Subject: Plate-handling arm for our screening laboratories

Hello,

We run automated screening laboratories and repair our own equipment. Our plate stores now stand a metre tall, and technicians still carry plates between them and the readers. We need a bench-top robot arm on a tall column for this, about 150 a year.

It must carry a 500 g load in ANSI/SLAS microplates (127.76 x 85.48 mm), held by either pair of sides. The lift is 1,000 mm at 750 mm/s, and at the bottom the grip must be no more than 110 mm above the bench. From its turning axis it must reach plate centres anywhere between 300 and 700 mm. A half turn should take no more than 2 s, and it must be able to keep turning one way without unwinding. Plates must land within 0.2 mm each time.

Space is short. The enclosure is 1,600 mm high inside. With the arm drawn in, its back and sides must turn within 200 mm of the axis; only the hand side may stand out farther. Two people carry it in, so 45 kg at most. Our benches have three M6 holes, evenly spaced on a 194 mm circle. Our supply boxes give 57 V at 300 W for motors and 24 V at 3 A for logic; control is by USB.

Technicians work beside it without a fence, so contact must stay within ISO/TS 15066. If power fails, it must neither sink nor drop the plate. No grease may reach the plates. One technician should be able to exchange a faulty arm on its column within 30 minutes.

We can pay about 24,000 euros each. You are a precision machine shop with two fitters for this job, and tooling for the whole machine must stay under 20,000 euros.

Regards,
Head of Laboratory Engineering

## Design

## What the room and the plates demand

The plate's centre lies 110 mm ahead of the wrist axis, so the wrist must travel from 190 to 590 mm. The 200 mm turning radius is the hard limit: whatever gives that reach must vanish almost completely when drawn in.

Under a 1,600 mm ceiling, the 1,000 mm stroke leaves 600 mm for base, carriage and head. The arm therefore hangs below its carriage, which brings the grip close to the bench.

## Folding 400 mm of reach into a 200 mm circle

| Choice | At the brief's limits | Verdict |
|---|---|---|
| Straight one-piece sliding beam | 400 stroke + 100 guide = 500 mm; with the wrist at 190, its tail stands 310 behind | too long |
| Two equal links and a 145 mm wrist link | (590 − 40 − 145) / 2 = 203 mm each; with a 38 mm end radius the elbow stands 241 out | too wide |
| Three links, 1 : 2 : 1, and the wrist link | elbows stand out by one short link | chosen |
| Lift motor alone | holds about 8.3 kg, or 81 N, all the time | large motor |
| Lift with counterweight | about 8 kg more mass | chosen; 45 kg allows it |

The links are 123, 246 and 123 mm between pivots, and the wrist link is 144.7. The first pivot stands 40 mm ahead of the turning axis. One elbow motor folds everything: belts of 60 : 30, 30 : 30 and 20 : 40 teeth turn the next pivots by twice, twice and once the elbow's angle, in alternate directions. The hand then runs on a radial line.

Grip radius = 40 + 144.7 + 110 + 492 cos(elbow). That gives 786.7 mm stretched and 261.7 mm at 93.85 degrees. Folded, the outer elbow reaches 127 + 38.5 = 165 mm from the axis. The column's back, at 181 mm, sets the turning circle.

## A lift in near balance

Arm and load weigh about 8.3 kg. On a pulley of 28.65 mm pitch radius behind a 4 : 1 belt, holding them would take 81 x 0.02865 / 4 = 0.58 N m. The flat 43 mm servomotor gives 0.16 N m continuously and 0.5 at peak, so without balance it fails.

A steel counterweight runs behind the column's web on the same 50 mm belt. It balances the arm and part of the payload. I estimate 1 N upward when empty and 4 N downward when loaded, less than the friction I expect in guides, belts and motor. With the power off that leaves too little in hand, as the check below shows.

At full speed about 16 kg moves: ½ x 16 x 0.75² = 4.5 J. A 5.9 J shock absorber at each end of the weight takes it in 7 mm.

The stretched arm puts about 30 N m on its guide block, which bears 350 N m.

## Four joints from two kinds of motor

The price aim and 150 machines a year favour repeated parts. Shoulder and elbow share a 50 mm frameless motor, its housing, cap and shaft, and both have a strain-wave gear of size 17. Lift and wrist share the flat servomotor, its pinion and the 4 : 1 ratio. Masses and inertias below are estimates.

| Axis | Needed | Axis rating, continuous / peak | Motor through its reduction, before losses |
|---|---|---|---|
| Shoulder | 1.6 kg m² to 145 deg/s in 0.3 s: 13.5 N m | 7.3 / 14.5 N m | 0.3 x 51 = 15 N m continuous |
| Lift | 16 kg to 750 mm/s in 0.4 s, plus 4 N of load and at least 4 N of friction: at least 38 N | 21.7 / 43.3 N | 22 / 70 N |
| Elbow | 0.65 kg m² to 84 deg/s in 0.3 s: 3.2 N m | 5.7 / 11.3 N m | 15 N m continuous |
| Wrist | 0.01 kg m² to 500 deg/s in 0.2 s: 0.44 N m | 0.61 / 1.22 N m | 0.64 / 2.0 N m |

An 80 x 165 x 22 crossed-roller bearing carries the column, so the shoulder's gear sees only torque. The elbow's gear has its own crossed-roller bearing.

## Holding a plate without power

A gearmotor turns a pinion of 4.5 mm radius between two racks: 0.2 / 0.0045 = 44 N, or 22 N a finger. The pads open from 80 to 132.3 mm, which takes both plate directions.

Two springs close the jaws with 6.2 N each on the narrow side. Holding 4.9 N on two sides needs a friction coefficient of 4.9 / (2 x 6.2) = 0.40, so the pads are soft silicone.

On a plate gripped across its long side, spring and motor press with 34 N at a 125 mm lever. That is 4.3 N m on a guide block which bears 7.4.

## What the main pieces are made of

The tooling money goes into a column extrusion die and a base pattern. Everything else is made without a mould.

| Pieces | Material | Process and what it asks |
|---|---|---|
| Base housing | A356 | sand-cast, 1.5 degrees of draft; bearing and drive seats turned in one chucking |
| Column | 6063-T6 | own extrusion with web, rail pads and screw ports; slot and rail seats routed |
| Turning plate, links, wrist link, neck | 6061-T6 | milled; pockets with cutter radii |
| Shoulder hub, motor housings and caps | 6061-T6 | turned; related pilots in one chucking where possible |
| Pivot hubs, fixed arm pulleys, idlers, wrist spindle | 7075-T6 | turned, tooth spaces milled |
| Posts and shafts | stainless 303 | turned |
| Fingers | 7075-T6 | milled |
| Jaws | stainless 303 | milled, rack cut last |
| Counterweight, belt clamp | S235 | milled from flat |
| Lids, sole, rear cover, gripper deck | 5052-H32 | laser-cut; rear cover also rolled and bent |
| Elbow cover | PA12 | nylon powder printing, 2.5 mm walls |

Strain-wave gears, motors, bearings, rails, belts, encoders, slip rings, shock absorbers and seals are bought.

## Wires that never unwind

A 12-way slip ring in the shoulder and an 8-way one in the wrist let both turn endlessly. The trunk passes through the hollow shoulder, a channel in the turning plate, a cable chain, and the arm's four hollow posts. A drive board sits near each joint motor, so one power and CAN trunk serves them all.

Shaft seals and O-rings close both gears' grease rooms, but the model has no seal yet at the elbow's output bearing. The lift belt runs behind the column's 24 mm slot and covers it.

## Building it, and taking the arm off

1. Fit bearing, shoulder drive and hub to the base; add the turning plate with the lift drive, then boards and sole.
2. Screw both rails into the column and bolt it down. Add carriage, belt and counterweight.
3. Build, wire and trim the whole arm on the bench.
4. Hang it on two dowels and four M5 screws, then fit the covers.

Without the arm, the weight would fall with about 70 N. A red M8 screw therefore pins it to the column's web with the lift at 148 mm. It is stowed in the weight, under the rear cover. To exchange an arm, the technician removes the rear cover, sets this screw, removes the elbow cover, unplugs the trunk and undoes four screws.

## Check against the brief

- **Payload 500 g, both plate directions:** openings met; hold without power to be tested. The 0.40 covers a plate at rest only. A 70 N brake stops 16 kg at 4.4 m/s², which asks 0.5 x (9.8 + 4.4) / 12.4 = 0.57, so springs and pads must be chosen for that.
- **Lift 1,000 mm at 750 mm/s:** met by stroke and drive rating, in clear travel only. Continuous thrust is tight: 21.7 N asks 0.155 of the motor's 0.16 N m before losses, so the pauses between strokes must be worked out and the duty cycle is to be tested.
- **Grip height:** met, 93 mm.
- **Reach 300 to 700 mm:** met, 262 to 787 mm.
- **Half turn in 2 s:** 180 / 145 + 0.3 = 1.5 s in clear travel, by estimate; to be tested.
- **Endless turning:** met.
- **Placement within 0.2 mm:** to be tested. The pads stand only 34 mm apart and don't square a plate that lies askew. They must move farther apart, or the buyer must confirm that the nests square it.
- **Height 1,600 mm:** met, 1,425 mm.
- **Turning radius 200 mm:** met, 181 mm.
- **Mass 45 kg:** met, about 39 kg by my sum of the assembly; to be weighed.
- **Bench holes, supply and USB:** met, with three 6.6 mm holes on a 194 mm circle and a USB type B socket. On 24 V, fuses of 1 and 0.3 A leave 1.7 A of the 3 A for the interface board. The four joints' peak mechanical powers add up to about 96 W. The trunk's 4 A fuse passes 228 W, which leaves about 130 W for losses.
- **ISO/TS 15066:** not met yet at full speed of lift, shoulder and elbow; the rest is to be tested. The drive holds the lift to its rated peak of 43 N, and the elbow's radial push is 11.3 / (0.492 sin(elbow)): 32 N at 45 degrees, 132 N at 10. So the controller limits the elbow's speed and torque near full stretch. These are steady forces: at 43 N the lift's 4.5 J takes 4.5 / 43 = 0.105 m to stop, more than a trapped hand can give. At peak torque the shoulder's ½ x 1.6 x 2.53² = 5.1 J takes 5.1 / 14.5 x 0.787 = 0.28 m at the plate, and the elbow's ½ x 0.65 x 1.47² = 0.7 J takes 0.7 / 11.3 x 0.492 = 0.03 m. The controller therefore holds all three to a lower, monitored speed wherever a hand fits between the arm and anything fixed, the robot's own base included; this costs cycle time and leaves full speed for clear travel only. Contact-force tests must set these limits before release, and until then the need isn't met.
- **No sinking without power:** not met yet, since it rests on friction, and 4 N of load against an assured 4 N leaves no margin. Before release the lift needs a spring-applied brake, strong enough to hold the weight's 70 N if the lock screw is forgotten, with a hand release outside the covers to free a trapped hand. On the motor's shaft that asks at least 70 x 0.02865 / 4 = 0.50 N m. Still to be worked out are a shaft end for the brake, since the motor's rear is closed, its room among the leads there, its supply, and the release's way out through the covers.
- **No grease on plates:** to be tested. The elbow's output bearing first needs a seal, and the jaw guides a shield at the open slots in the gripper's cover.
- **Arm exchange in 30 minutes:** to be tested. Replacing the trunk inside the arm takes longer, because its plugs must be re-pinned.
- **Price and tooling:** not costed; quotes must be summed against 24,000 and 20,000 euros before release. Shared motors, one elbow drive for four pivots, and only two large tools serve them. That two fitters can build 150 a year isn't shown either, until the assembly hours are worked out.

Two more limits remain. A hand blocked sideways while folded puts about 440 N into the third belt, to be checked against the belt's rating and then to be tested. Low and folded, fingers turned inward would hit the base, so the controller forbids that position. The model still lacks the lift's brake with its hand release, the seal at the elbow's output bearing and the jaw guides' shield, and the controller's limits are still to be programmed.

design.py (build123d, millimetres) builds the pieces and their assembly, and ends with product, the parts list, where each made piece names the folder of its shop programs. Its other words: bodies: what moves as one, the first standing still; joins: how the copies of a body hold; joints: a tree, each at 0 in the pose drawn; stops: copies that meet at the end of a range; couples: gears, screws, belts and cables; springs: their two ends; cables: drawn only; order: each copy with the way it comes from, and how far; show: about six seconds of the product at work; stands: false if it is held, hung or bolted down; mounted: what a wall, door or bench holds; slings: cloth or cord fast to two bodies; yearly: how many are made in a year; spec: the ratings, loads, sizes and flows of such a product; drives: what moves each axis; tools: tool points with their payload. Part 1 of 6:

FILE: design.py
"""KX-2 plate-handling robot with the 1,000 mm lift: shoulder, counterweighted lift, folding arm, wrist and gripper."""

import math
from functools import cache

from build123d import *


# ---- Pose
BASE_AT, LIFT_AT, ELBOW_AT, WRIST_AT, JAW_AT = 95, 148, 61, -101, 2.75
LIFT_STROKE, ELBOW_FOLD, JAW_STROKE = 1000, 93.85, 26.15

# ---- Fasteners and belts
PITCH = {2: 0.4, 2.5: 0.45, 3: 0.5, 4: 0.7, 5: 0.8, 6: 1, 12: 1.5, 16: 1.5}
CLEAR = {2: 2.4, 2.5: 2.9, 3: 3.4, 4: 4.5, 5: 5.5, 6: 6.6}
SUNK_HEAD = 2.24  # ISO 10642 head, in thread diameters
BEARINGS = {6802: (15, 24, 5), 6803: (17, 26, 5), 6804: (20, 32, 7), 6805: (25, 37, 7), 6901: (12, 24, 6)}
PITCH_LINE = {3: 0.38, 5: 0.57}  # over a pulley's tips, by pitch
# GT profiles by pitch, whose teeth fill their spaces: radii of a space's tip, flank and floor, offset of the flank's centre, depth, belt back
GT = {3: (0.25, 1.52, 0.85, 0.61, 1.14, 1.26), 5: (0.51, 2.54, 1.44, 1.03, 1.93, 1.88)}
HTD = (3.2, 2.2, 1.7)  # the lift belt's HTD 5M: groove width, groove depth, belt back
LEAD_IN, PILOT_PLAY = 0.4, 0.04
GEAR_PLAY, BASE_PLAY = 0.01, 0.02  # pilots that centre a strain wave gear, and the base's two large seats (H6/h5)
SEATS = {number: round(d - 0.01, 2) for number, (_, d, _) in BEARINGS.items()}  # M7 housings
JOURNALS = {number: round(bore + 0.01, 2) for number, (bore, _, _) in BEARINGS.items()}  # k5 shafts
FLOATING = {number: round(d + 0.02, 2) for number, (_, d, _) in BEARINGS.items()}  # G7 housings, in which an outer ring slides
LEAD_HOLE = 8  # for grommets

# ---- Base
BASE_D, BASE_TOP, SOLE_T, LUG_TOP, LUG_R, BENCH_PCD = 178, 137, 5, 16, 8.5, 194
PANEL_X, PANEL_TOP, PANEL_HALF = -75, 36, 36
POWER_AT, IO_AT, USB_AT, SERIAL_AT, SERIAL_PITCH = (36, 18), (-37, 18), (11, 18), (-12, 26), 25
TAG_SIZE, TAG_Z = (52, 24), 51
BASE_ROOM_D, PANEL_T, DECK_Z, DECK_TOP, CAST_DRAFT, CAST_STOCK = 163, 3, 101.5, 111, 1.5, 2.5
SOLE_PCD, SOLE_SCREW_ANGLES = 170, (30, 90, 140, 220, 270, 330)
MAIN_BORE, MAIN_SPLIT, MAIN_D, MAIN_Z, MAIN_W, MAIN_SINK = 80, 124, 165, 113, 22, 5.4  # crossed-roller bearing
MAIN_OUTER_PCD, MAIN_INNER_PCD, MAIN_START, MAIN_HOLES, MAIN_THREAD = 148, 97, 6, 10, 13.5
LIP_D, LIP_H = 171, 3  # labyrinth under the turning plate
SHOULDER_Z, HUB_FLOOR, HUB_PILOT_D = 101, 135.5, 44
CARRIER_D, CARRIER_BORE, CARRIER_TOP = 76, 61, 122.4  # carries the seal round the circular spline
INTERFACE_SIZE, INTERFACE_X, SHOULDER_BOARD_X = (48, 54), -47, 44
SLIP_RING, SLIP_LEAD_Y, SLIP_POCKET = (15.5, 22), -26, 3  # the slip ring's leads leave its rear face and turn in a pocket of the sole
USB_BODY, USB_LEG_D, USB_LEG_X = (16, 12, 11), 2.3, -14.5  # USB type B receptacle

# ---- Drive module of shoulder and elbow; z = 0 is the face that the gearbox bolts to
GEAR_D, GEAR_PCD, GEAR_OUT_PCD, GEAR_CUP_D, GEAR_FLANGE, GEAR_RING, GEAR_LENGTH = 80, 74, 54, 43, 3, 20, 24
SPLINE_D, GEAR_OUT_D, GEAR_RATIO = 60, 64, 51  # size 17, 50 : 1, output on the circular spline
WAVE_SHAFT, WAVE_CAM, WAVE_BEARING_Z, GEAR_RIM_BORE = 25, 30.3, (13, 19), 62  # the wave generator has a hollow input shaft with two flats
WAVE_HUB_D, WAVE_Z, WAVE_FLOOR, WAVE_SET_Z, WAVE_FLATS, WAVE_NOSE = 34, 9, 2, 5.5, (0, 90), 27.5
MOTOR_D, MOTOR_FLANGE, MOTOR_END, CAP_END, END_PLATE_T, MOTOR_PCD, MOTOR_PILOT_D, MOTOR_LIP = 66, 5, -33, -58, 4, 58, 83, 2.5
STATOR_D, STATOR_Z, ROTOR_D, ROTOR_BORE, ROTOR_END = 50, (-31, -13), 32, 20, -49
FRONT_BEARING_Z, REAR_BEARING_Z, PRELOAD_GAP, READER_Z, READER_PCD = -12, -40, 1, -42, 43
MOTOR_LEAD_Z, ENCODER_LEAD_Z, GROMMET_WALL, LEAD_ROOM = -32.5, -50, 8.4, (4.2, 12, 4.6)
TUBE_D, TUBE_BORE, TUBE_PCD, TUBE_FLANGE_D, TUBE_END, TUBE_THREAD, MAGNET_H, MAGNET_HUB = 19, 12, 30, 38, -55, 17, 5, 9
# The grease room is shut by radial shaft seals (shaft, seat, width) and O-rings (bore, cord, depth of the groove)
ROTOR_SEAL, NOSE_SEAL, SPLINE_SEAL, RIM_RING, BOSS_RING = (28, 35, 4), (WAVE_SHAFT, 32, 4), (60, 70, 7), (64, 1, 0.75), (45, 1.5, 1.15)
END_PLATE_Z = CAP_END - END_PLATE_T

# ---- Turning plate and column
PLATE_Z, PLATE_TOP, WAIST_R, PLATE_BEVEL = 138, 157.5, 123, 6
COLUMN_X, FRONT_X, REAR_R, SEAM_X, COLUMN_TOP, CAP_T, CORNER_R = -105, -40.5, 181, -161, 1415, 10, 4
SLOT_W, SLOT_Z, ACCESS_AT, ACCESS_D, PLUG_D = 24, (273, 1398), (41, 290), 26, 30
COVER_T, COVER_BEND_R, COVER_SCREW_Z, COVER_SCREW_IN = 1.5, 5.5, (190, 786, 1382), 6
FRONT_T, FLANK_T, CHAMBER_Y, CELL_Y, WEB_X = 3, 2.2, 64, 66, (-96.5, -93)
PORT_X, PORT_Y, DOWEL_X, PORT_D, DOWEL_FIT, DOWEL_DEEP = (-70, -140), 69, -105, 5, 5.03, 10
NOTCH_Y, HEAD_NOTCH_Y, NOTCH_Z, PAD_NOTCH_Z, REAR_PAD_X = 57, -33, (255, 1345), 284, -101.5
CHANNEL_ANGLE, CHANNEL_W, CHANNEL_Z = 168, 8.5, 149.5  # cable way through the plate
PLATE_POCKET_R, PLATE_POCKET_W, PLATE_POCKET_SWING, PLATE_POCKET_DEEP = 68, 22, 110, 15  # lightens the plate's front from below
HEAD_T, CAP_RIM, CAP_POCKET, CAP_SINK = 4, 5.5, 7.6, 2
LED_SIZE, LED_X = (36, 72), -146

# ---- Lift
ARM_RAIL_ENDS, WEIGHT_RAIL_LENGTH, RAIL_PITCH, RAIL_HOLES = (238, 1348), 1078, 60, 18
# profile rails: width, height, screw, counterbore depth; blocks: width, length, height over the rail's foot, air under them, hole pitches, screw, its depth
ARM_RAIL, ARM_BLOCK, ARM_RAIL_X, ARM_RAIL_Z = (20, 17.5, 5, 8.5), (44, 92.2, 30, 4.6, 32, 50, 5, 6), -94, 802
WEIGHT_RAIL, WEIGHT_BLOCK, WEIGHT_RAIL_X, WEIGHT_RAIL_Y, WEIGHT_RAIL_Z = (15, 12.5, 4, 5.3), (34, 57, 24, 4.5, 26, 26, 4, 6), -101, -39, 864
LIFT_TEETH, LIFT_BELT_W, LIFT_BELT_Y, LIFT_Z = 36, 50, 7, (196, 1381)
CHEEK_T, MOTOR_CHEEK_Y, OUTER_CHEEK_Y, CHEEK_TOP = 10, -22, 46, 222
MOTOR_CHEEK_SCREW_X, OUTER_CHEEK_SCREW_X = (-62, -104, -158), (-92, -108)
HANGER_Y, HANGER_X, HANGER_LOW, HANGER_TOP, GUIDE_X = (-26, 40), (-94, -53), 1363, 1409, -62
BUFFER_X, BUFFER_D, BUFFER_H = -56.5, 10, 15
# A shock absorber at each end of the counterweight takes the lift's 4.5 J from full speed; rails, slot and chain allow for its stroke
ABSORBER_D, ABSORBER_L, ABSORBER_STROKE, ABSORBER_UP, ABSORBER_DOWN, ABSORBER_DEEP = 10, 46.7, 7, (-135, -42), (-126, -27), (40, 27)
LIFT_BOARD_AT = (-137, 32)
# The counterweight balances the arm with part of its payload; its back is crowned to follow the rear cover
WEIGHT_T, WEIGHT_W, WEIGHT_H, WEIGHT_BEVEL, WEIGHT_LOW, WEIGHT_GAP = 65, 114, 147, 15, 251.5, 2
WEIGHT_BLOCK_Z, WEIGHT_SINK, WEIGHT_CLAMP_SINK = 112, 18, 12.5
# The lock screw pins the weight to the column's web, at this height of the lift, for assembly, arm service and transport; at work it is stowed beside
LOCK_D, LOCK_L, LOCK_PITCH, LOCK_CORE, LOCK_CLEAR, LOCK_SINK_D, LOCK_LIFT = 8, 35, 1.25, 6.8, 9, 14, LIFT_AT
LOCK_AT, LOCK_SEAT_X, STOW_AT, STOW_DEEP = (40, 100), -126, (15, 100), (16, 36, 53, 56)  # depths of counterbore, clearance, thread and drill
SPLICE_L, SPLICE_TEETH, SPLICE_SCREW_Z, SPLICE_PLATE_T, WEIGHT_CLAMP_T, BELT_SQUEEZE = 80, 16, (8, 28, 52, 72), 4, 8, 0.15
DUCT, TRUNK_DUCT_Y, TRUNK_DUCT_Z, LAMP_DUCT_Y, LAMP_DUCT_Z = 7, -27, (265, 835), 56, (265, 1335)
CHAIN_Y, CHAIN_W, CHAIN_H, CHAIN_FIXED_Z, CHAIN_END_Z, CHAIN_LUG = -47.5, 21, 10, 840, -4, 16
CHAIN_CABLE_D, CLIP_AXIS, CLIP_REACH, CLIP_T, CHAIN_CLIP_Z = 4.5, 3.5, 7.5, 2.5, 4  # the lift's trunk and its P-clips
ANCHOR_Y, ANCHOR_Z, ANCHOR_T, ANCHOR_TURN_Z, ANCHOR_GROOVE, ANCHOR_GRIP = (-59, -23.5), (850, 902), 7, 880, 5, (4, 12)  # the grip's depth and length
GUARD_Z, GUARD_T, GUARD_PAD_X, GUARD_RUN = 230, 3, (-113, -91), (-153, -44)  # the trunk crosses the guard at this x, then at this y

# ---- Servomotor and 4 : 1 belt of lift and wrist
SERVO_D, SERVO_L, SERVO_PCD, SERVO_SHAFT, SERVO_WALL, SERVO_SLIDE = 43, 27, 28, 5, 5, 2
PINION_TEETH, WHEEL_TEETH, PINION_Z, WHEEL_W, SMALL_BELT_W = 16, 64, 7.5, 7, 6
WRIST_BELT, LIFT_MOTOR_BELT = 219, 255

# ---- Carriage; z = 0 is the underside of the elbow housing
CARRIAGE_LOW, HOUSING_H, HOUSING_BACK, HOUSING_R, HOUSING_HALF, HOUSING_CORNER, HOUSING_HOLLOW = 303, 114.5, -38.5, 45, 63, 7, 400
ELBOW_X, BUTTON_Z, NECK_W, NECK_Z = 40, 57, 20, (-17, 82)
SKIRT_BEVEL, SKIRT_END = (4, 1.5), 10  # under the rear of the housing's flanks
HOUSING_WALL, HOUSING_SCREWS = 2.5, ((-15, 49), (-15, -49))
BRACKET_T, BRACKET_HALF, BRACKET_TOP, BRACKET_WALL, RIB_T, RIB_TOP, ELBOW_SEAT = 10, 42, 90, 8, 6, 40, 9
NECK_T, NECK_SCREW_Z, NECK_DOWEL_Z, NECK_SINK, CABLE_Z, ELBOW_BOARD_Z = 8, (8, 42, 75), (-8, 60), 5.5, 24, 64
ARM_SCREWS, ARM_DOWELS = ((37, 50), (-37, 50), (37, 80), (-37, 80)), ((20, 38), (-20, 38))  # the whole arm hangs on these
YOKE_X, SLIDE_Z, SLIDE_STEP_Z, ARM_BLOCK_Z, CLAMP_Y, CLAMP_Z = (-53, -45), (-43, 42), -6, -10, (-24, 37), (2, 36)
NIPPLE_AT, NIPPLE_L, NIPPLE_ANGLE = (-73, 30), 19, 25  # it points out of the access hole, past the first link
CHAIN_SEAT_X, SLIDE_FLOOR = -54.5, 5
YOKE_STEP_X, YOKE_STEP_AT = -46.5, (24, 10)  # the yoke's ear steps back where it passes the access plug

# ---- Arm; in each link z = 0 is its top, and x runs from its near pivot to its far one
SHORT_LINK, WRIST_X, LINK_T, LINK_GAP, END_R, EDGE_R = 123, 144.7, 37.5, 2, 38.5, 1.5
ELBOW_R, BULGE, SWELL, CREST_R, CAP_LENGTH = 60, (80, 35.5, 32), (48, 43), 20, 50
WALL, ROOF, RIM, LID_T, LID_GAP, LID_SCREW_IN, LID_BOSS_R, TOP_CAP_T, CUTTER_R = 3, 3.5, 1.6, 2, 0.2, 6.5, 3.2, 1, 4.2
NEAR_DECK, FAR_DECK, POST_SEAT, POST_FLANGE_D, POST_FLANGE_T, POST_PCD = 5, 11, 10, 46, 3.5, 35
HUB_D, HUB_PCD, HUB_SPIGOT_D, HUB_TOP = 54, 45, 37, 25
PULLEY_BORE, PULLEY_HUB_D, NUT_THREAD, NUT_T, POST_BORE, KEY, KEY_Z = 17, 26, 15, 5, 10, (3, 12), -14  # DIN 6885 key
BELT_Z, BELT_W, TEETH_W, BELT_STRETCH = -19.5, 9, 10, 0.4  # 5GT belts; the stretch gives the pretension
FLANGE_OVER, FLANGE_T, UPPER_FLANGE_T, IDLER_FLANGE_T = 3.5, 1, 1.5, 3.5  # every wheel has a flange under the belt
IDLER_TEETH, IDLER_SEAT, IDLER_BOSS_Z, THROW, ECCENTRIC_SINK = 22, -17, -14, 3.5, 3.5
# by link: teeth at the near and far pivot, belt length, place of the tensioner on the right run, and x of that on the left
COUPLINGS = ((60, 30, 480, (76, -22), 76), (30, 30, 645, (105, -20.7), 141), (20, 40, 400, (72, -17), 38))
TRUNK_RISE, TRUNK_ROOF_Z, TRUNK_LID_Z, TRUNK_ASIDE, BUSH_BORE = ((60, 8), (180, 0), (66, 10)), -6, -33.6, 2.4, 8  # the trunk's way in each link
ELBOW_CLIP_X, ELBOW_LEAD_X, ELBOW_LEAD_ASIDE = 42, 56, (-1.2, -2.6)  # the way of the elbow's output encoder lead
STOP_R, STOP_D, STOP_H = 50, 6, 3  # pin that ends the elbow's travel when the arm is led by hand
WRIST_HALF, WRIST_DEEP, NOSE_DEEP, NOSE_R, NOSE_TOP_R, CONE_H, NOSE_BLEND = 29, 57, 74, 38, 30, 44, 8
HEEL_GAP, HEEL_X, STEP_BACK, STEP_HALF, STEP_R = 3, 46, 58, 27, 6
WRIST_FLOOR, SPINDLE_BOSS_TOP, SPINDLE_NECK_D, SPINDLE_PCD, SPINDLE_PILOT, SPINDLE_TIP_D, SPINDLE_TOP = -47, -39, 38, 29, 20, 13, -27
SHELF_POST, SHELF_T, WRIST_BOARD_POST, WRIST_BOARD_X, WRIST_READER_PCD, WRIST_RING_PCD, WRIST_MAGNET_H = 23, 3, 3, 93, 26, 19, 4
WRIST_SLIP_RING = (12.5, 13)
SHELF_POSTS = ((72, 9), (72, -9), (159, 13), (159, -13))
WRIST_LID_SCREWS = ((131, 22.5), (131, -22.5), (52, 22.5), (44, -22.5))
TONGUE_LID_SCREWS = ((-32, 0), (36, 23.5), (36, -23.5))
BELT_LID_SCREWS = ((93.5, 20.5), (93.5, -20.5), (109, 20.5), (109, -20.5))

# ---- Gripper; z = 0 is its top
GRIP_R, GRIP_H, GRIP_COVER_T, WINDOW_X, WINDOW_HALF, NOTCH_ANGLES = 38, 44, 3, -41, 22, (28, 95)
FINGER_Z, FINGER_X, FINGER_TOE, PAD_X, PAD_SIZE, PAD_T, JAW_SHUT = (-55, -49), (-24, 133), (89, -57.5), (94, 128), (8, 7), 3, 40
FINGER_W, ROOT_W, ROOT_END, HEEL_W, TOE_W, TONGUE_W = 8.5, 11, 42, 18, 7, 20
TOE_IN = 0.05  # of the outer pad: it makes up for the finger's splay, so that both pads bear
SENSOR_X, SENSOR_SIZE, SENSOR_SCREW_PITCH, GRIP_POINT = 29, (8, 10, 10.5), 15, 110
GRIP_WALL, GRIP_ROOF, GRIP_DECK, WINDOW_Z, WINDOW_SIZE = 2.5, 3, (-27, -24), -18, (24, 12)
GRIP_POSTS, DECK_DOWELS = ((28, 15), (28, -15), (-28, 15), (-28, -15)), ((25.5, -20.5), (-25.5, 20.5))
JAW_RAIL, JAW_BLOCK, JAW_X, JAW_RAIL_LENGTH, JAW_RAIL_PITCH = (7, 5, 2, 2.3), (17, 31, 8, 1.5, 12, 12, 2, 2.5), 14, 58, 15
MODULE, GRIP_TEETH, GRIP_PINION_W, RACK_LENGTH, RACK_BACK, JAW_T, JAW_POST, JAW_SCREW_PITCH = 0.5, 18, 4, 40, 10.5, 3, (5.5, 18), 10
GEARMOTOR_SCREWS, SCANNER_SCREWS = ((0, 8.5), (0, -8.5)), ((-29, 6), (-29, -6))
SPRING_JAW, SPRING_DECK, SPRING_Z, SPRING_D, SPRING_WIRE, SPRING_ROOM = (7.6, 17.5), (0, -33), -41.8, 7, 0.7, 1.6  # 6.2 N on a gripped plate, 13 N wide open
SENSOR_PLUG, JAW_SLOT_W = (4, 6, 5), 7
GRIP_BOARD_HOLES = ((7, 25), (7, -25), (-7, 25), (-7, -25))

# ---- Boards
BOARD_T, BOARD_POST, BOARD_MARGIN, DRIVE_SIZE = 1.6, 6, 3.5, (58, 40)
# JST headers (PH; XH for a motor, GH in the gripper): the middle of each, and the height of a lead that lies on top of its mated plug
DRIVE_PLUGS = {"in": (0, 16), "out": (0, -16), "motor": (25, 0), "encoder": (-25, -4.5), "aux": (-25, 8)}
INTERFACE_PLUGS = {"power": (0, 23), "signal": (0, -23), "bus": (20, 0), "serial": (-6, -14)}
GRIP_PLUGS = {"bus": (18.5, 0), "motor": (0, 16.5), "reader": (-18.5, -6), "sensor": (-18.5, 8)}
LAMP_PLUG, PLUG_H, MOTOR_PLUG_H = (0, 30), 11, 13

# ---- Sizes that follow from the above
ADD, CUT = Mode.ADD, Mode.SUBTRACT
FACE, SIDE = Plane.YZ, Plane.XZ  # heights on FACE are x, on SIDE they are -y
CENTRE = ((0, 0),)
LINK_STEP = LINK_T + LINK_GAP
LINK_LENGTHS = (SHORT_LINK, 2 * SHORT_LINK, SHORT_LINK)
LID_Z = LID_T - LINK_T
TEETH_Z = (BELT_Z - TEETH_W / 2, BELT_Z + TEETH_W / 2)
NUT_Z, IDLER_LOW, PULLEY_TOP = TEETH_Z[0] - FLANGE_T, TEETH_Z[0] - IDLER_FLANGE_T, TEETH_Z[1] + UPPER_FLANGE_T
SHELF_Z = WRIST_FLOOR + SHELF_POST
SERVO_Z = SERVO_WALL - WRIST_DEEP
SLIDE_X = ARM_RAIL_X + ARM_BLOCK[2]
WEIGHT_SEAT_X, WEIGHT_CROWN_R = WEIGHT_RAIL_X - WEIGHT_BLOCK[2], REAR_R - COVER_T - WEIGHT_GAP
ELBOW_DRIVE_Z = ELBOW_SEAT + GEAR_RING
BRACKET_X = (HOUSING_BACK + NECK_T, HOUSING_BACK + NECK_T + BRACKET_WALL)
RIM_GROOVE_D, BOSS_Z = RIM_RING[0] + 2 * RIM_RING[1], ELBOW_DRIVE_Z - GEAR_LENGTH + LINK_GAP
JAW_Z = GRIP_DECK[0] - JAW_BLOCK[2]
RACK_LOW = JAW_Z - JAW_T
RACK_X = MODULE * GRIP_TEETH / 2


def polar(radius, angle, about=(0, 0)):
    return about[0] + radius * math.cos(math.radians(angle)), about[1] + radius * math.sin(math.radians(angle))


def bolt_circle(pcd, count, start=0, about=(0, 0)):
    return [polar(pcd / 2, start + 360 * k / count, about) for k in range(count)]


def corners(wide, high, about=(0, 0)):
    return [(about[0] + a * wide / 2, about[1] + b * high / 2) for a, b in ((1, 1), (-1, 1), (-1, -1), (1, -1))]


def board_holes(size, about=(0, 0)):
    return corners(size[0] - 2 * BOARD_MARGIN, size[1] - 2 * BOARD_MARGIN, about)


def row(count, pitch, middle=0):
    return [middle + pitch * (k - (count - 1) / 2) for k in range(count)]


def pitch_r(teeth, pitch):
    return teeth * pitch / (2 * math.pi)


def tip_r(teeth, pitch):
    return pitch_r(teeth, pitch) - PITCH_LINE[pitch]


def normals(circles):
    """The outward direction, in degrees, of the tangent from each circle (x, y, r) to the next; anticlockwise, r < 0 is hollow."""
    found = []
    for a, b in zip(circles, [*circles[1:], circles[0]]):
        lean = max(-1, min(1, (a[2] - b[2]) / math.dist(a[:2], b[:2])))
        found.append(math.degrees(math.atan2(b[1] - a[1], b[0] - a[0]) - math.acos(lean)))
    return found


def wraps(circles):
    """For each circle: itself, where the outline arrives on it, how far it turns there, and the straight to the next."""
    out = normals(circles)
    for k, circle in enumerate(circles):
        after = circles[(k + 1) % len(circles)]
        turn = (out[k] - out[k - 1]) % 360 if circle[2] >= 0 else -((out[k - 1] - out[k]) % 360)
        yield circle, out[k - 1], turn, (polar(circle[2], out[k], circle), polar(after[2], out[k], after))


def girth(circles):
    return sum(math.radians(turn) * circle[2] + math.dist(*straight) for circle, _, turn, straight in wraps(circles))


def blend(a, b, radius, side=-1):
    """The circle that touches a and b, on the right (-1) or left (1) of the line from a to b."""
    ra, rb, apart = abs(a[2] - radius), abs(b[2] - radius), math.dist(a[:2], b[:2])
    swing = math.acos((ra * ra + apart * apart - rb * rb) / (2 * ra * apart))
    return (*polar(ra, math.degrees(math.atan2(b[1] - a[1], b[0] - a[0]) + side * swing), a), radius)


def flipped(circles):
    return [(x, -y, r) for x, y, r in reversed(circles)]


def tooth_space(teeth, pitch):
    """The circles that bound a GT tooth space on a pulley's +x, anticlockwise: tip, flank, floor, flank, tip."""
    tip, flank, floor, offset, depth, _ = GT[pitch]
    tips = tip_r(teeth, pitch)
    bottom = (tips - depth + floor, 0, -floor)
    side = (bottom[0] + math.sqrt((flank - floor) ** 2 - offset ** 2), -offset, -flank)
    left = [side, blend((0, 0, tips), side, tip, 1)]
    return [*flipped(left), bottom, *left]


def solve(gives, wanted, low, high):
    """The size between low and high at which a rising function gives the wanted value, to 0.01 mm."""
    while high - low > 0.001:
        middle = (low + high) / 2
        low, high = (middle, high) if gives(middle) < wanted else (low, middle)
    return round(low, 2)


def belt_span(length):
    return solve(lambda c: girth([(0, 0, pitch_r(WHEEL_TEETH, 3)), (c, 0, pitch_r(PINION_TEETH, 3))]), length, 30, 100)


def belt_wheels(link, out):
    """The wheels (x, y, teeth) of a link's belt, anticlockwise, with the left tensioner this far off the link's middle."""
    near, far, _, right, left = COUPLINGS[link]
    return [(0, 0, near), (*right, IDLER_TEETH), (LINK_LENGTHS[link], 0, far), (left, out, IDLER_TEETH)]


def pitch_circles(link, out):
    return [(x, y, pitch_r(teeth, 5)) for x, y, teeth in belt_wheels(link, out)]


@cache
def idler_out(link):
    near, far, length, _, left = COUPLINGS[link]
    touching = pitch_r(near + (far - near) * left / LINK_LENGTHS[link] - IDLER_TEETH, 5)
    return solve(lambda out: girth(pitch_circles(link, out)), length + BELT_STRETCH, touching + 2, 60)


def idlers_at(link):
    return [wheel[:2] for wheel in belt_wheels(link, idler_out(link))[1::2]]


def idler_turns(link):
    """Where the belt lies on each tensioner, in degrees."""
    return [start + turn / 2 for _, start, turn, _ in list(wraps(pitch_circles(link, idler_out(link))))[1::2]]


def hub_turn(link):
    """By how many degrees the belt's teeth turn the far hub out of line when the arm is stretched; the next link's holes are turned alike."""
    near, idler, far, _ = wraps(pitch_circles(link, idler_out(link)))
    arcs = ((near[1] + near[2] - 180) % 360, near[0][2]), (idler[2], idler[0][2]), (-far[1] % 360, far[0][2])
    run = sum(math.radians(turn) * radius for turn, radius in arcs) + math.dist(*near[3]) + math.dist(*idler[3])
    return round(math.degrees(-run % (5 + 5 * BELT_STRETCH / COUPLINGS[link][2]) / far[0][2]), 1)


def hub_holes(turn=0):
    """The dowel and the six screws by which a link hangs on a hub."""
    holes = bolt_circle(HUB_PCD, 7, turn)
    return holes[:1], holes[1:]


LIFT_X = YOKE_X[0] - HTD[2] - tip_r(LIFT_TEETH, 5)
LIFT_MOTOR_X = LIFT_X - belt_span(LIFT_MOTOR_BELT)
LIFT_MOTOR_Y = MOTOR_CHEEK_Y - CHEEK_T + SERVO_WALL
WEIGHT_X = 2 * LIFT_X - YOKE_X[0]
WRIST_MOTOR_X = WRIST_X - belt_span(WRIST_BELT)
BELT_EDGES = (LIFT_BELT_Y - LIFT_BELT_W / 2, LIFT_BELT_Y + LIFT_BELT_W / 2)
SOLE_SCREWS = [polar(SOLE_PCD / 2, a) for a in SOLE_SCREW_ANGLES]
BASE_BOARD_POSTS = [*board_holes(INTERFACE_SIZE, (INTERFACE_X, 0)), *board_holes(DRIVE_SIZE[::-1], (SHOULDER_BOARD_X, 0))]
SERIAL_POSTS = [(y, SERIAL_AT[1]) for y in row(2, SERIAL_PITCH, SERIAL_AT[0])]
MAIN_OUTER_HOLES, MAIN_INNER_HOLES = (bolt_circle(pcd, MAIN_HOLES, MAIN_START) for pcd in (MAIN_OUTER_PCD, MAIN_INNER_PCD))
DRIVER_HOLES = bolt_circle(MAIN_INNER_PCD, MAIN_HOLES, MAIN_START - BASE_AT)
GEAR_HOLES, SPLINE_HOLES = bolt_circle(GEAR_PCD, 12, 15), bolt_circle(GEAR_OUT_PCD, 16, 22.5)
GEAR_OUT_HOLES = SPLINE_HOLES[::2]  # every second hole carries the torque five times over
MOTOR_HOLES, TUBE_HOLES = (bolt_circle(pcd, 4, 45) for pcd in (MOTOR_PCD, TUBE_PCD))
READER_HOLES, TUBE_DOWELS = bolt_circle(READER_PCD, 2, 90), bolt_circle(TUBE_PCD, 2)
STOP_PIN = polar(STOP_R, 180 + ELBOW_FOLD / 2)
PORTS = [(x, s * PORT_Y) for x in PORT_X for s in (1, -1)]
COLUMN_DOWELS = [(DOWEL_X, s * PORT_Y) for s in (1, -1)]
CHEEK_SCREWS = [*((x, MOTOR_CHEEK_Y - CHEEK_T / 2) for x in MOTOR_CHEEK_SCREW_X), *((x, OUTER_CHEEK_Y + CHEEK_T / 2) for x in OUTER_CHEEK_SCREW_X)]
CAP_SCREWS = corners(112, 96, (-108, 0))
ARM_RAIL_HOLES = [(0, z) for z in row(RAIL_HOLES, RAIL_PITCH, ARM_RAIL_Z)]
WEIGHT_RAIL_HOLES = [(WEIGHT_RAIL_Y, z) for z in row(RAIL_HOLES, RAIL_PITCH, WEIGHT_RAIL_Z)]
ARM_BLOCK_HOLES = corners(*ARM_BLOCK[4:6], (0, ARM_BLOCK_Z))
WEIGHT_BLOCK_HOLES = corners(*WEIGHT_BLOCK[4:6], (WEIGHT_RAIL_Y, WEIGHT_BLOCK_Z))
YOKE_SCREWS = [(y, z) for y in CLAMP_Y for z in CLAMP_Z]
YOKE_STEP_SCREW = (CLAMP_Y[1], CLAMP_Z[0])
YOKE_FACE_SCREWS = [at for at in YOKE_SCREWS if at != YOKE_STEP_SCREW]
WEIGHT_CLAMP_SCREWS, SPLICE_SCREWS = ([(y, z) for y in CLAMP_Y for z in heights] for heights in ([SPLICE_L / 2], SPLICE_SCREW_Z))
NECK_SCREWS, NECK_DOWELS = ([(0, z) for z in heights] for heights in (NECK_SCREW_Z, NECK_DOWEL_Z))
TRUNK_DUCT, LAMP_DUCT = (WEB_X[1] + DUCT / 2, TRUNK_DUCT_Y), (WEB_X[0] - DUCT / 2, LAMP_DUCT_Y)
CHAIN_FIXED_HOLES = [(CHAIN_Y - 7.5, z) for z in row(2, 8, CHAIN_FIXED_Z - CHAIN_LUG / 2)]
CHAIN_MOVING_HOLES = [(y, CHAIN_END_Z - CHAIN_LUG / 2) for y in row(2, 10, CHAIN_Y)]
ANCHOR_SCREWS = [(CHAIN_FIXED_HOLES[0][0], z) for z in (ANCHOR_Z[0] + ANCHOR_GRIP[1] / 2, ANCHOR_Z[1] - 5)]
CHAIN_CLIP_SCREW = (CHAIN_Y + CLIP_REACH, CHAIN_CLIP_Z)
GUARD_SCREWS = [(x, MOTOR_CHEEK_Y - CHEEK_T / 2) for x in (GUARD_PAD_X[0] + 5, GUARD_PAD_X[1] - 5)]
GUARD_CLIPS = (((GUARD_RUN[0], -20), 0), ((-130, GUARD_RUN[1]), -90))  # each clip's place, and the side that its screw stands on
GUARD_CLIP_SCREWS = [polar(CLIP_REACH, side, at) for at, side in GUARD_CLIPS]
WEIGHT_BACK, LOCK_HOLE = WEIGHT_X - WEIGHT_T, (LOCK_AT[0], WEIGHT_LOW + LIFT_STROKE - LOCK_LIFT + LOCK_AT[1])
SERVO_HOLES, SERVO_SCREWS = bolt_circle(SERVO_PCD, 4), bolt_circle(SERVO_PCD, 2, 90)  # the two beside the belt, which a key reaches
BENCH_HOLES, HUB_TURNS = bolt_circle(BENCH_PCD, 3), [hub_turn(link) for link in range(3)]
POST_HOLES, SPINDLE_HOLES, SPINDLE_DOWEL = bolt_circle(POST_PCD, 6, 30), bolt_circle(SPINDLE_PCD, 4, 45), bolt_circle(SPINDLE_PCD, 1, 180)
WRIST_READER_HOLES, WRIST_RING_HOLES = bolt_circle(WRIST_READER_PCD, 2, 90), bolt_circle(WRIST_RING_PCD, 2)
JAW_RAIL_HOLES = [(s * JAW_X, y) for s in (1, -1) for y in row(4, JAW_RAIL_PITCH)]
JAW_BLOCK_HOLES = corners(*JAW_BLOCK[4:6], (JAW_X, 0))
FINGER_SCREWS = [(JAW_X, y) for y in row(2, JAW_SCREW_PITCH)]
SENSOR_SCREWS = [(SENSOR_X, y) for y in row(2, SENSOR_SCREW_PITCH)]
GRIP_UNDER, PAD_Z = -GRIP_H - GRIP_COVER_T, (FINGER_Z[1] + FINGER_TOE[1]) / 2
FINGER_REACH = JAW_SHUT + JAW_STROKE / 2  # from the jaw's middle to the pad's face
FINGER_OUT = FINGER_REACH + PAD_T + TOE_W
PAD_FACES = (FINGER_OUT - TOE_W, FINGER_OUT - TOE_W - TOE_IN)


# ======== Sketches


def outline(circles, inset=0.0):
    """The sketch inside a band drawn round the circles."""
    with BuildSketch() as sketch:
        with BuildLine():
            at = None
            steps = list(wraps([(x, y, r - inset) for x, y, r in circles]))
            first = polar(steps[0][0][2], steps[0][1], steps[0][0])
            for k, (circle, start, turn, (leave, arrive)) in enumerate(steps):
                last, touching = k == len(steps) - 1, math.dist(leave, arrive) < 0.01
                end = first if last and touching else leave
                ThreePointArc(at or first, polar(circle[2], start + turn / 2, circle), end)
                at = end if touching else first if last else arrive
                if not touching:
                    Line(end, at)
        make_face()
    return sketch.sketch


def oblong(x0, x1, y0, y1, radius=0.0):
    with BuildSketch() as sketch:
        with Locations(((x0 + x1) / 2, (y0 + y1) / 2)):
            if radius:
                RectangleRounded(abs(x1 - x0), abs(y1 - y0), radius)
            else:
                Rectangle(abs(x1 - x0), abs(y1 - y0))
    return sketch.sketch


def rounds(d, at=CENTRE):
    with BuildSketch() as sketch:
        with Locations(*at):
            Circle(d / 2)
    return sketch.sketch


def slots(width, *ends):
    with BuildSketch() as sketch:
        for a, b in ends:
            SlotCenterPoint(((a[0] + b[0]) / 2, (a[1] + b[1]) / 2), b, width)
    return sketch.sketch


def shape(*points):
    """A polygon; a third number rounds that corner."""
    with BuildSketch() as sketch:
        turning = sum(a[0] * b[1] - a[1] * b[0] for a, b in zip(points, [*points[1:], points[0]]))
        Polygon(*(p[:2] for p in points[:: 1 if turning > 0 else -1]), align=None)
        for p in points:
            if len(p) > 2:
                fillet(sketch.vertices().sort_by_distance((*p[:2], 0))[0], p[2])
    return sketch.sketch


@cache
def toothed(teeth, pitch):
    """A GT pulley's section, with a tooth space on +x."""
    space = [(math.hypot(x, y), math.degrees(math.atan2(y, x)), r) for x, y, r in tooth_space(teeth, pitch)] + [(0, 0, tip_r(teeth, pitch))]
    return outline([(*polar(far, angle + 360 * k / teeth), r) for k in range(teeth) for far, angle, r in space])


def grown(sketch, amount):
    return Sketch([Face(face.outer_wire().offset_2d(amount)) for face in sketch.faces()])


def milled(sketch, radius=CUTTER_R):
    """A pocket as a cutter of this radius leaves it."""
    return grown(grown(sketch, -radius), radius)


# ======== Features, used inside BuildPart


def slab(sketch, z0, z1, mode=ADD, on=Plane.XY):
    extrude(on.offset(z0) * sketch, amount=z1 - z0, dir=on.z_dir, mode=mode)


def disc(d, z0, z1, at=CENTRE, mode=ADD, on=Plane.XY):
    slab(rounds(d, at), z0, z1, mode, on)


def drilled(d, z0, z1, at=CENTRE, on=Plane.XY):
    disc(d, z0, z1, at, CUT, on)


def tapped(d, face, depth, at=CENTRE, on=Plane.XY):
    """A blind thread from the face, over a drilled hole two pitches deeper; depth has the sign of its direction."""
    drilled(d, face, face + depth, at, on)
    drilled(d - PITCH[d], face, face + depth + math.copysign(2 * PITCH[d], depth), at, on)


def coned(d, small, face, way, at=CENTRE, on=Plane.XY):
    """A 90 degree cone, d across on the face; way is 1 or -1, into the piece."""
    mouth = [on * Pos(*p, face) * Rot(90 - 90 * way, 0, 0) for p in at]
    add([Solid.make_cone(d / 2, small / 2, (d - small) / 2).moved(place) for place in mouth], mode=CUT)


def sunk(d, face, through, at=CENTRE, on=Plane.XY):
    """Countersunk clearance holes from the face to the other side."""
    drilled(CLEAR[d], face, through, at, on)
    coned(round(SUNK_HEAD * d, 1), CLEAR[d], face, math.copysign(1, through - face), at, on)


def seat(d, face, floor, at=CENTRE, on=Plane.XY):
    """A fitting bore with its lead-in."""
    drilled(d, face, floor, at, on)
    coned(d + 2 * LEAD_IN, d, face, math.copysign(1, floor - face), at, on)


def turned(*profile, mode=ADD):
    """Revolves (diameter, z) points about z; a third number chamfers that corner."""
    points, path = [Vector(p[0] / 2, p[1]) for p in profile], []
    for k, point in enumerate(points):
        beside = (points[k - 1], points[(k + 1) % len(points)])
        path += [point + (p - point).normalized() * profile[k][2] for p in beside] if len(profile[k]) > 2 else [point]
    revolve(SIDE * shape(*((p.X, p.Y) for p in path)), Axis.Z, mode=mode)


def grooves(teeth, pitch, z0, z1):
    """GT tooth spaces round a pulley, the first on +x."""
    slab(rounds(2 * tip_r(teeth, pitch) + 1) - toothed(teeth, pitch), z0, z1, CUT)


def rim(part, z):
    """The outer edges of the piece's largest flat face at this height."""
    flat = [f for f in part.faces().filter_by(Plane.XY) if abs(f.center().Z - z) < 1e-4]
    return max(flat, key=lambda f: f.outer_wire().length).outer_wire().edges()


# ======== Base and shoulder


def foot_plan():
    body, circles = (0, 0, BASE_D / 2), []
    for angle in (0, 120, 240):
        lug = (*polar(BENCH_PCD / 2, angle), LUG_R)
        circles += [body, blend(body, lug, -10.5), lug, blend(lug, body, -10.5)]
    return outline(circles) - oblong(PANEL_X, -BASE_D, -BASE_D, BASE_D)


def base_room():
    """The cavity as cast, open at the bottom."""
    plan = milled(rounds(BASE_ROOM_D) - oblong(PANEL_X + PANEL_T + CAST_STOCK, -BASE_D, -BASE_D, BASE_D), 15)
    with BuildPart() as room:
        loft([plan, Pos(0, 0, DECK_Z) * grown(plan, -DECK_Z * math.tan(math.radians(CAST_DRAFT)))])
        fillet(rim(room, DECK_Z), 4)
    return room.part


def panel_back():  # milled flat behind the sockets
    return oblong(PANEL_X + PANEL_T, -40, -PANEL_HALF, PANEL_HALF, 8.5)


def make_base_housing():
    inside = PANEL_X + PANEL_T
    with BuildPart() as part:
        turned((0, SOLE_T), (BASE_D, SOLE_T), (BASE_D, BASE_TOP, 0.5), (LIP_D, BASE_TOP), (LIP_D, BASE_TOP + LIP_H),
               (MAIN_D + BASE_PLAY, BASE_TOP + LIP_H, 0.5), (MAIN_D + BASE_PLAY, MAIN_Z), (MAIN_SPLIT + 8, MAIN_Z), (MAIN_SPLIT + 8, DECK_TOP), (0, DECK_TOP))
        slab(foot_plan() - rounds(BASE_D), SOLE_T, LUG_TOP)
        slab(oblong(PANEL_X, -BASE_D, -BASE_D, BASE_D), SOLE_T, PANEL_TOP, CUT)
        add(base_room(), mode=CUT)
        slab(panel_back(), SOLE_T, PANEL_TOP, CUT)
        seat(RIM_GROOVE_D, DECK_TOP, DECK_Z)
        seat(MOTOR_PILOT_D, DECK_Z, SHOULDER_Z + GEAR_FLANGE)
        drilled(3, DECK_Z, DECK_TOP, GEAR_HOLES)
        tapped(5, MAIN_Z, -MAIN_THREAD, MAIN_OUTER_HOLES)
        drilled(11, DECK_Z, DECK_TOP, DRIVER_HOLES)  # driver holes to the turning plate's screws
        drilled(CLEAR[6], SOLE_T, LUG_TOP, BENCH_HOLES)  # M6 bench bolts
        tapped(3, SOLE_T, 8, SOLE_SCREWS)
        drilled(16, PANEL_X, -55, [POWER_AT], FACE)  # M16 x 1.5 for the power socket
        drilled(12, PANEL_X, -55, [IO_AT], FACE)  # M12 x 1.5 for the input and output socket
        slab(Pos(*USB_AT) * oblong(-6.5, 6.5, -6, 6, 2.2), PANEL_X, inside, CUT, FACE)  # USB type B plug
        slab(Pos(*SERIAL_AT) * oblong(-9.5, 9.5, -5.5, 5.5, 2.2), PANEL_X, inside, CUT, FACE)  # DE-9 shell
        drilled(CLEAR[3], PANEL_X, inside, SERIAL_POSTS, FACE)
    return part.part


def make_sole():
    with BuildPart() as part:
        slab(foot_plan(), 0, SOLE_T)
        drilled(CLEAR[6], 0, SOLE_T, BENCH_HOLES)
        sunk(3, 0, SOLE_T, SOLE_SCREWS)
        drilled(2.5, 0, SOLE_T, BASE_BOARD_POSTS)
        slab(slots(12, ((0, -3), (0, SLIP_LEAD_Y + 3))), SOLE_T, SOLE_T - SLIP_POCKET, CUT)  # for the slip ring's leads
    return part.part


def make_seal_carrier():  # pressed into the deck; its foot squeezes the O-ring on the flexspline's rim
    foot, spigot, (_, bore, width) = SHOULDER_Z + GEAR_FLANGE + RIM_RING[2], RIM_GROOVE_D + 0.04, SPLINE_SEAL
    with BuildPart() as part:
        turned((CARRIER_BORE, foot), (spigot, foot, 0.3), (spigot, DECK_TOP), (CARRIER_D, DECK_TOP, 0.3), (CARRIER_D, CARRIER_TOP, 0.3),
               (bore, CARRIER_TOP, LEAD_IN), (bore, CARRIER_TOP - width), (CARRIER_BORE, CARRIER_TOP - width))
    return part.part


def make_shoulder_hub():  # joins the circular spline to the main bearing and the turning plate
    spline, pilot, top = SHOULDER_Z + GEAR_LENGTH, MAIN_BORE - GEAR_PLAY, PLATE_Z + 2.5
    spigot, (_, seal, width) = HUB_PILOT_D - PILOT_PLAY, NOSE_SEAL
    with BuildPart() as part:
        turned((TUBE_D, spline + width), (seal, spline + width), (seal, spline, LEAD_IN), (SPLINE_D, spline), (SPLINE_D, spline - 2, LEAD_IN),
               (pilot, spline - 2, 0.5), (pilot, MAIN_Z + MAIN_W), (112, MAIN_Z + MAIN_W), (112, PLATE_Z, 0.5), (spigot, PLATE_Z), (spigot, top, LEAD_IN),
               (TUBE_FLANGE_D + 1, top, LEAD_IN), (TUBE_FLANGE_D + 1, HUB_FLOOR), (TUBE_D, HUB_FLOOR, LEAD_IN))
        drilled(CLEAR[5], MAIN_Z + MAIN_W, PLATE_Z, MAIN_INNER_HOLES)
        drilled(CLEAR[3], spline, PLATE_Z, GEAR_OUT_HOLES)
        drilled(6.5, PLATE_Z, PLATE_Z - 4, GEAR_OUT_HOLES)
        tapped(3, HUB_FLOOR, -4.5, TUBE_HOLES)
    return part.part


def make_centre_tube():  # carries the trunk and the slip ring's drive; the output encoder ring screws onto M17 x 1, against a shoulder
    end, tube, relief = SHOULDER_Z + TUBE_END, TUBE_D - PILOT_PLAY, TUBE_THREAD - 1.4
    with BuildPart() as part:
        turned((TUBE_BORE, end), (TUBE_THREAD, end, 0.7), (TUBE_THREAD, end + MAGNET_HUB - 2), (relief, end + MAGNET_HUB - 2), (relief, end + MAGNET_HUB),
               (tube, end + MAGNET_HUB, 0.2), (tube, HUB_FLOOR), (TUBE_FLANGE_D, HUB_FLOOR), (TUBE_FLANGE_D, HUB_FLOOR + 2.5, 0.3), (TUBE_BORE, HUB_FLOOR + 2.5, 1))
        drilled(CLEAR[3], HUB_FLOOR, HUB_FLOOR + 2.5, TUBE_HOLES)
        slab(oblong(-TUBE_D, TUBE_D, -1.6, 1.6), end, end + 3.5, CUT)
    return part.part


def make_motor_housing():  # its lip centres it on the flexspline's rim; the recess holds an O-ring and frees the diaphragm
    pilot, lip, shoulder = MOTOR_PILOT_D - BASE_PLAY, GEAR_D + GEAR_PLAY, FRONT_BEARING_Z + BEARINGS[6805][2]
    with BuildPart() as part:
        turned((ROTOR_SEAL[1], -RIM_RING[2], 0.3), (RIM_GROOVE_D, -RIM_RING[2]), (RIM_GROOVE_D, 0), (lip, 0), (lip, MOTOR_LIP, 0.3), (pilot, MOTOR_LIP, 0.3),
               (pilot, -MOTOR_FLANGE, 0.3), (MOTOR_D, -MOTOR_FLANGE), (MOTOR_D, MOTOR_END, 0.3), (STATOR_D + 0.06, MOTOR_END, LEAD_IN),
               (STATOR_D + 0.06, STATOR_Z[1]), (44, STATOR_Z[1]), (44, FRONT_BEARING_Z), (SEATS[6805], FRONT_BEARING_Z, LEAD_IN), (SEATS[6805], shoulder),
               (ROTOR_SEAL[1], shoulder))
        drilled(CLEAR[3], 0, -MOTOR_FLANGE, GEAR_HOLES)
        tapped(3, MOTOR_END, 7.5, MOTOR_HOLES)
        drilled(LEAD_HOLE, -MOTOR_D / 2, -20, [(0, MOTOR_END)], FACE)  # half of the phase leads' hole, clear of the stack; the cap has the other half
    return part.part


ROTOR_RELIEF = (REAR_BEARING_Z - 2.5, REAR_BEARING_Z - 0.5)


def make_rotor_shaft():  # its socket takes the wave generator's 25 mm shaft; the encoder ring screws onto M25 x 1 and clamps the bearings
    journal, screw = JOURNALS[6805], BEARINGS[6805][0]
    shoulder, land = FRONT_BEARING_Z + BEARINGS[6805][2], ROTOR_SEAL[0]
    with BuildPart() as part:
        turned((ROTOR_BORE, ROTOR_END, 0.3), (screw, ROTOR_END, 0.7), (screw, ROTOR_RELIEF[0]), *((screw - 1.4, z) for z in ROTOR_RELIEF),
               (journal, ROTOR_RELIEF[1], 0.3), (journal, shoulder), (land, shoulder, LEAD_IN), (land, 0.5), (WAVE_HUB_D, 0.5, 0.3), (WAVE_HUB_D, WAVE_Z, 0.3),
               (WAVE_SHAFT, WAVE_Z, LEAD_IN), (WAVE_SHAFT, WAVE_FLOOR), (ROTOR_BORE, WAVE_FLOOR))
        for angle in WAVE_FLATS:
            drilled(3, 0, WAVE_HUB_D, [(0, WAVE_SET_Z)], FACE.rotated((0, 0, angle)))
    return part.part

def make_motor_cap():  # the rear bearing floats in it on a wave spring; it houses the encoders
    bearing, nose, lip = FLOATING[6805], MOTOR_END + 1.5, REAR_BEARING_Z - PRELOAD_GAP
    barb, (long, wide, deep) = GROMMET_WALL - MOTOR_D / 2, LEAD_ROOM
    with BuildPart() as part:
        turned((bearing, nose, LEAD_IN), (STATOR_D, nose, LEAD_IN), (STATOR_D, MOTOR_END), (MOTOR_D, MOTOR_END, 0.3), (MOTOR_D, CAP_END, 0.3),
               (STATOR_D, CAP_END, LEAD_IN), (STATOR_D, READER_Z), (32, READER_Z), (32, lip), (bearing, lip))
        drilled(CLEAR[3], MOTOR_END, CAP_END, MOTOR_HOLES)
        tapped(2, READER_Z, 4.5, READER_HOLES)
        drilled(LEAD_HOLE, -MOTOR_D / 2, -20, [(0, ENCODER_LEAD_Z)], FACE)
        slab(oblong(-MOTOR_D / 2, barb + long, -wide / 2, wide / 2, 1.6), nose, MOTOR_END, CUT)  # the phase leads leave the end winding here
        slab(oblong(barb, barb + long, -wide / 2, wide / 2, 1.6), MOTOR_END, MOTOR_END - deep, CUT)
        drilled(LEAD_HOLE, -MOTOR_D / 2, barb, [(0, MOTOR_END)], FACE)
    return part.part


def make_motor_end_plate():  # carries the shoulder's slip ring, or anchors the elbow post
    pilot = STATOR_D - PILOT_PLAY
    with BuildPart() as part:
        turned((TUBE_D, END_PLATE_Z, LEAD_IN), (MOTOR_D, END_PLATE_Z, 0.3), (MOTOR_D, CAP_END), (pilot, CAP_END), (pilot, CAP_END + 1, LEAD_IN),
               (TUBE_D, CAP_END + 1))
        drilled(CLEAR[3], END_PLATE_Z, CAP_END, MOTOR_HOLES)
        drilled(3, END_PLATE_Z, CAP_END + 1, TUBE_HOLES)
        drilled(4, END_PLATE_Z, CAP_END + 1, TUBE_DOWELS)
        drilled(2, END_PLATE_Z, CAP_END + 1, READER_HOLES)
    return part.part


# ======== Column

FLANK, REAR = (COLUMN_X, 0, BASE_D / 2), (0, 0, REAR_R)
REAR_CORNER = blend(FLANK, REAR, COVER_BEND_R + COVER_T, 1)


def column_plan(front=CORNER_R, rear=REAR_CORNER[2]):
    """The column's outline with these corner radii."""
    left = [(FRONT_X - front, math.sqrt((BASE_D / 2 - front) ** 2 - (FRONT_X - front - COLUMN_X) ** 2), front), FLANK, blend(FLANK, REAR, rear, 1)]
    return [*left, REAR, *flipped(left)]


COLUMN_PLAN, CAP_ROOM = column_plan(), column_plan(12, 12)
WAIST = blend((0, 0, BASE_D / 2), FLANK, -WAIST_R)
PLATE_PLAN = [(0, 0, BASE_D / 2), WAIST, FLANK, REAR_CORNER, REAR, *flipped([WAIST, FLANK, REAR_CORNER])]
BEVEL_END = -86.5  # where the bevel under the plate runs out, as an angle about the waist's centre
SEAM = (SEAM_X, math.sqrt((BASE_D / 2) ** 2 - (SEAM_X - COLUMN_X) ** 2))
FLANGE_ANGLE = normals([(*SEAM, 0), REAR_CORNER])[0] % 360  # the way that the rear cover's left flange faces


def on_flange(along, deep, side=1):
    """A point by the rear cover's flange: along it from the seam, and inward from its outer face."""
    x, y = polar(-deep, FLANGE_ANGLE, polar(along, FLANGE_ANGLE + 90, SEAM))
    return x, side * y


def flange_plane(side):
    return Plane((*on_flange(COVER_SCREW_IN, 0, side), 0), x_dir=(0, 0, 1), z_dir=(*polar(1, side * FLANGE_ANGLE), 0))


def plate_pocket():
    """It lies between the shoulder hub and the labyrinth, and leaves the plate solid toward the column."""
    with BuildSketch() as sketch:
        SlotArc(Edge.make_three_point_arc(*(polar(PLATE_POCKET_R, k * PLATE_POCKET_SWING) for k in (-1, 0, 1))), PLATE_POCKET_W)
    return sketch.sketch


def make_turning_plate():
    way, cheek_sink = lambda r: polar(r, CHANNEL_ANGLE), PLATE_Z + 9.5
    bevel_end, run_out = [polar(r, BEVEL_END, WAIST) for r in (30, WAIST_R + 20)], polar(WAIST_R - 1, BEVEL_END, WAIST)
    with BuildPart() as part:
        slab(outline(PLATE_PLAN), PLATE_Z, PLATE_TOP)
        chamfer(rim(part, PLATE_Z), PLATE_BEVEL)
        slab(outline(PLATE_PLAN) & shape((BASE_D, BASE_D), *bevel_end, *((x, -y) for x, y in reversed(bevel_end)), (BASE_D, -BASE_D)), PLATE_Z, PLATE_Z + PLATE_BEVEL + 1)
        coned(2 * PLATE_BEVEL + 1.9, 0.04, PLATE_Z, 1, [(run_out[0], s * run_out[1]) for s in (1, -1)])
        fillet(rim(part, PLATE_TOP), EDGE_R)
        slab(rounds(LIP_D + 1.5) - rounds(MAIN_D - 1.5), PLATE_Z, BASE_TOP + LIP_H + 1, CUT)
        slab(plate_pocket(), PLATE_Z, PLATE_Z + PLATE_POCKET_DEEP, CUT)
        seat(HUB_PILOT_D, PLATE_Z, PLATE_Z + 3)
        slab(slots(CHANNEL_W, (way(-4), way(58))), PLATE_Z, CHANNEL_Z + 1, CUT)
        slab(slots(CHANNEL_W, (way(53), way(112))), CHANNEL_Z, PLATE_TOP, CUT)
        tapped(5, PLATE_Z, 12, MAIN_INNER_HOLES)
        drilled(CLEAR[6], PLATE_Z, PLATE_TOP, PORTS)
        drilled(11, PLATE_Z, PLATE_Z + 7.5, PORTS)
        drilled(CLEAR[4], PLATE_Z, PLATE_TOP, CHEEK_SCREWS)
        drilled(8, PLATE_Z, cheek_sink, CHEEK_SCREWS)
        drilled(PORT_D, PLATE_Z, PLATE_TOP, COLUMN_DOWELS)
        tapped(2.5, PLATE_TOP, -5.5, board_holes(DRIVE_SIZE[::-1], LIFT_BOARD_AT))
    return part.part
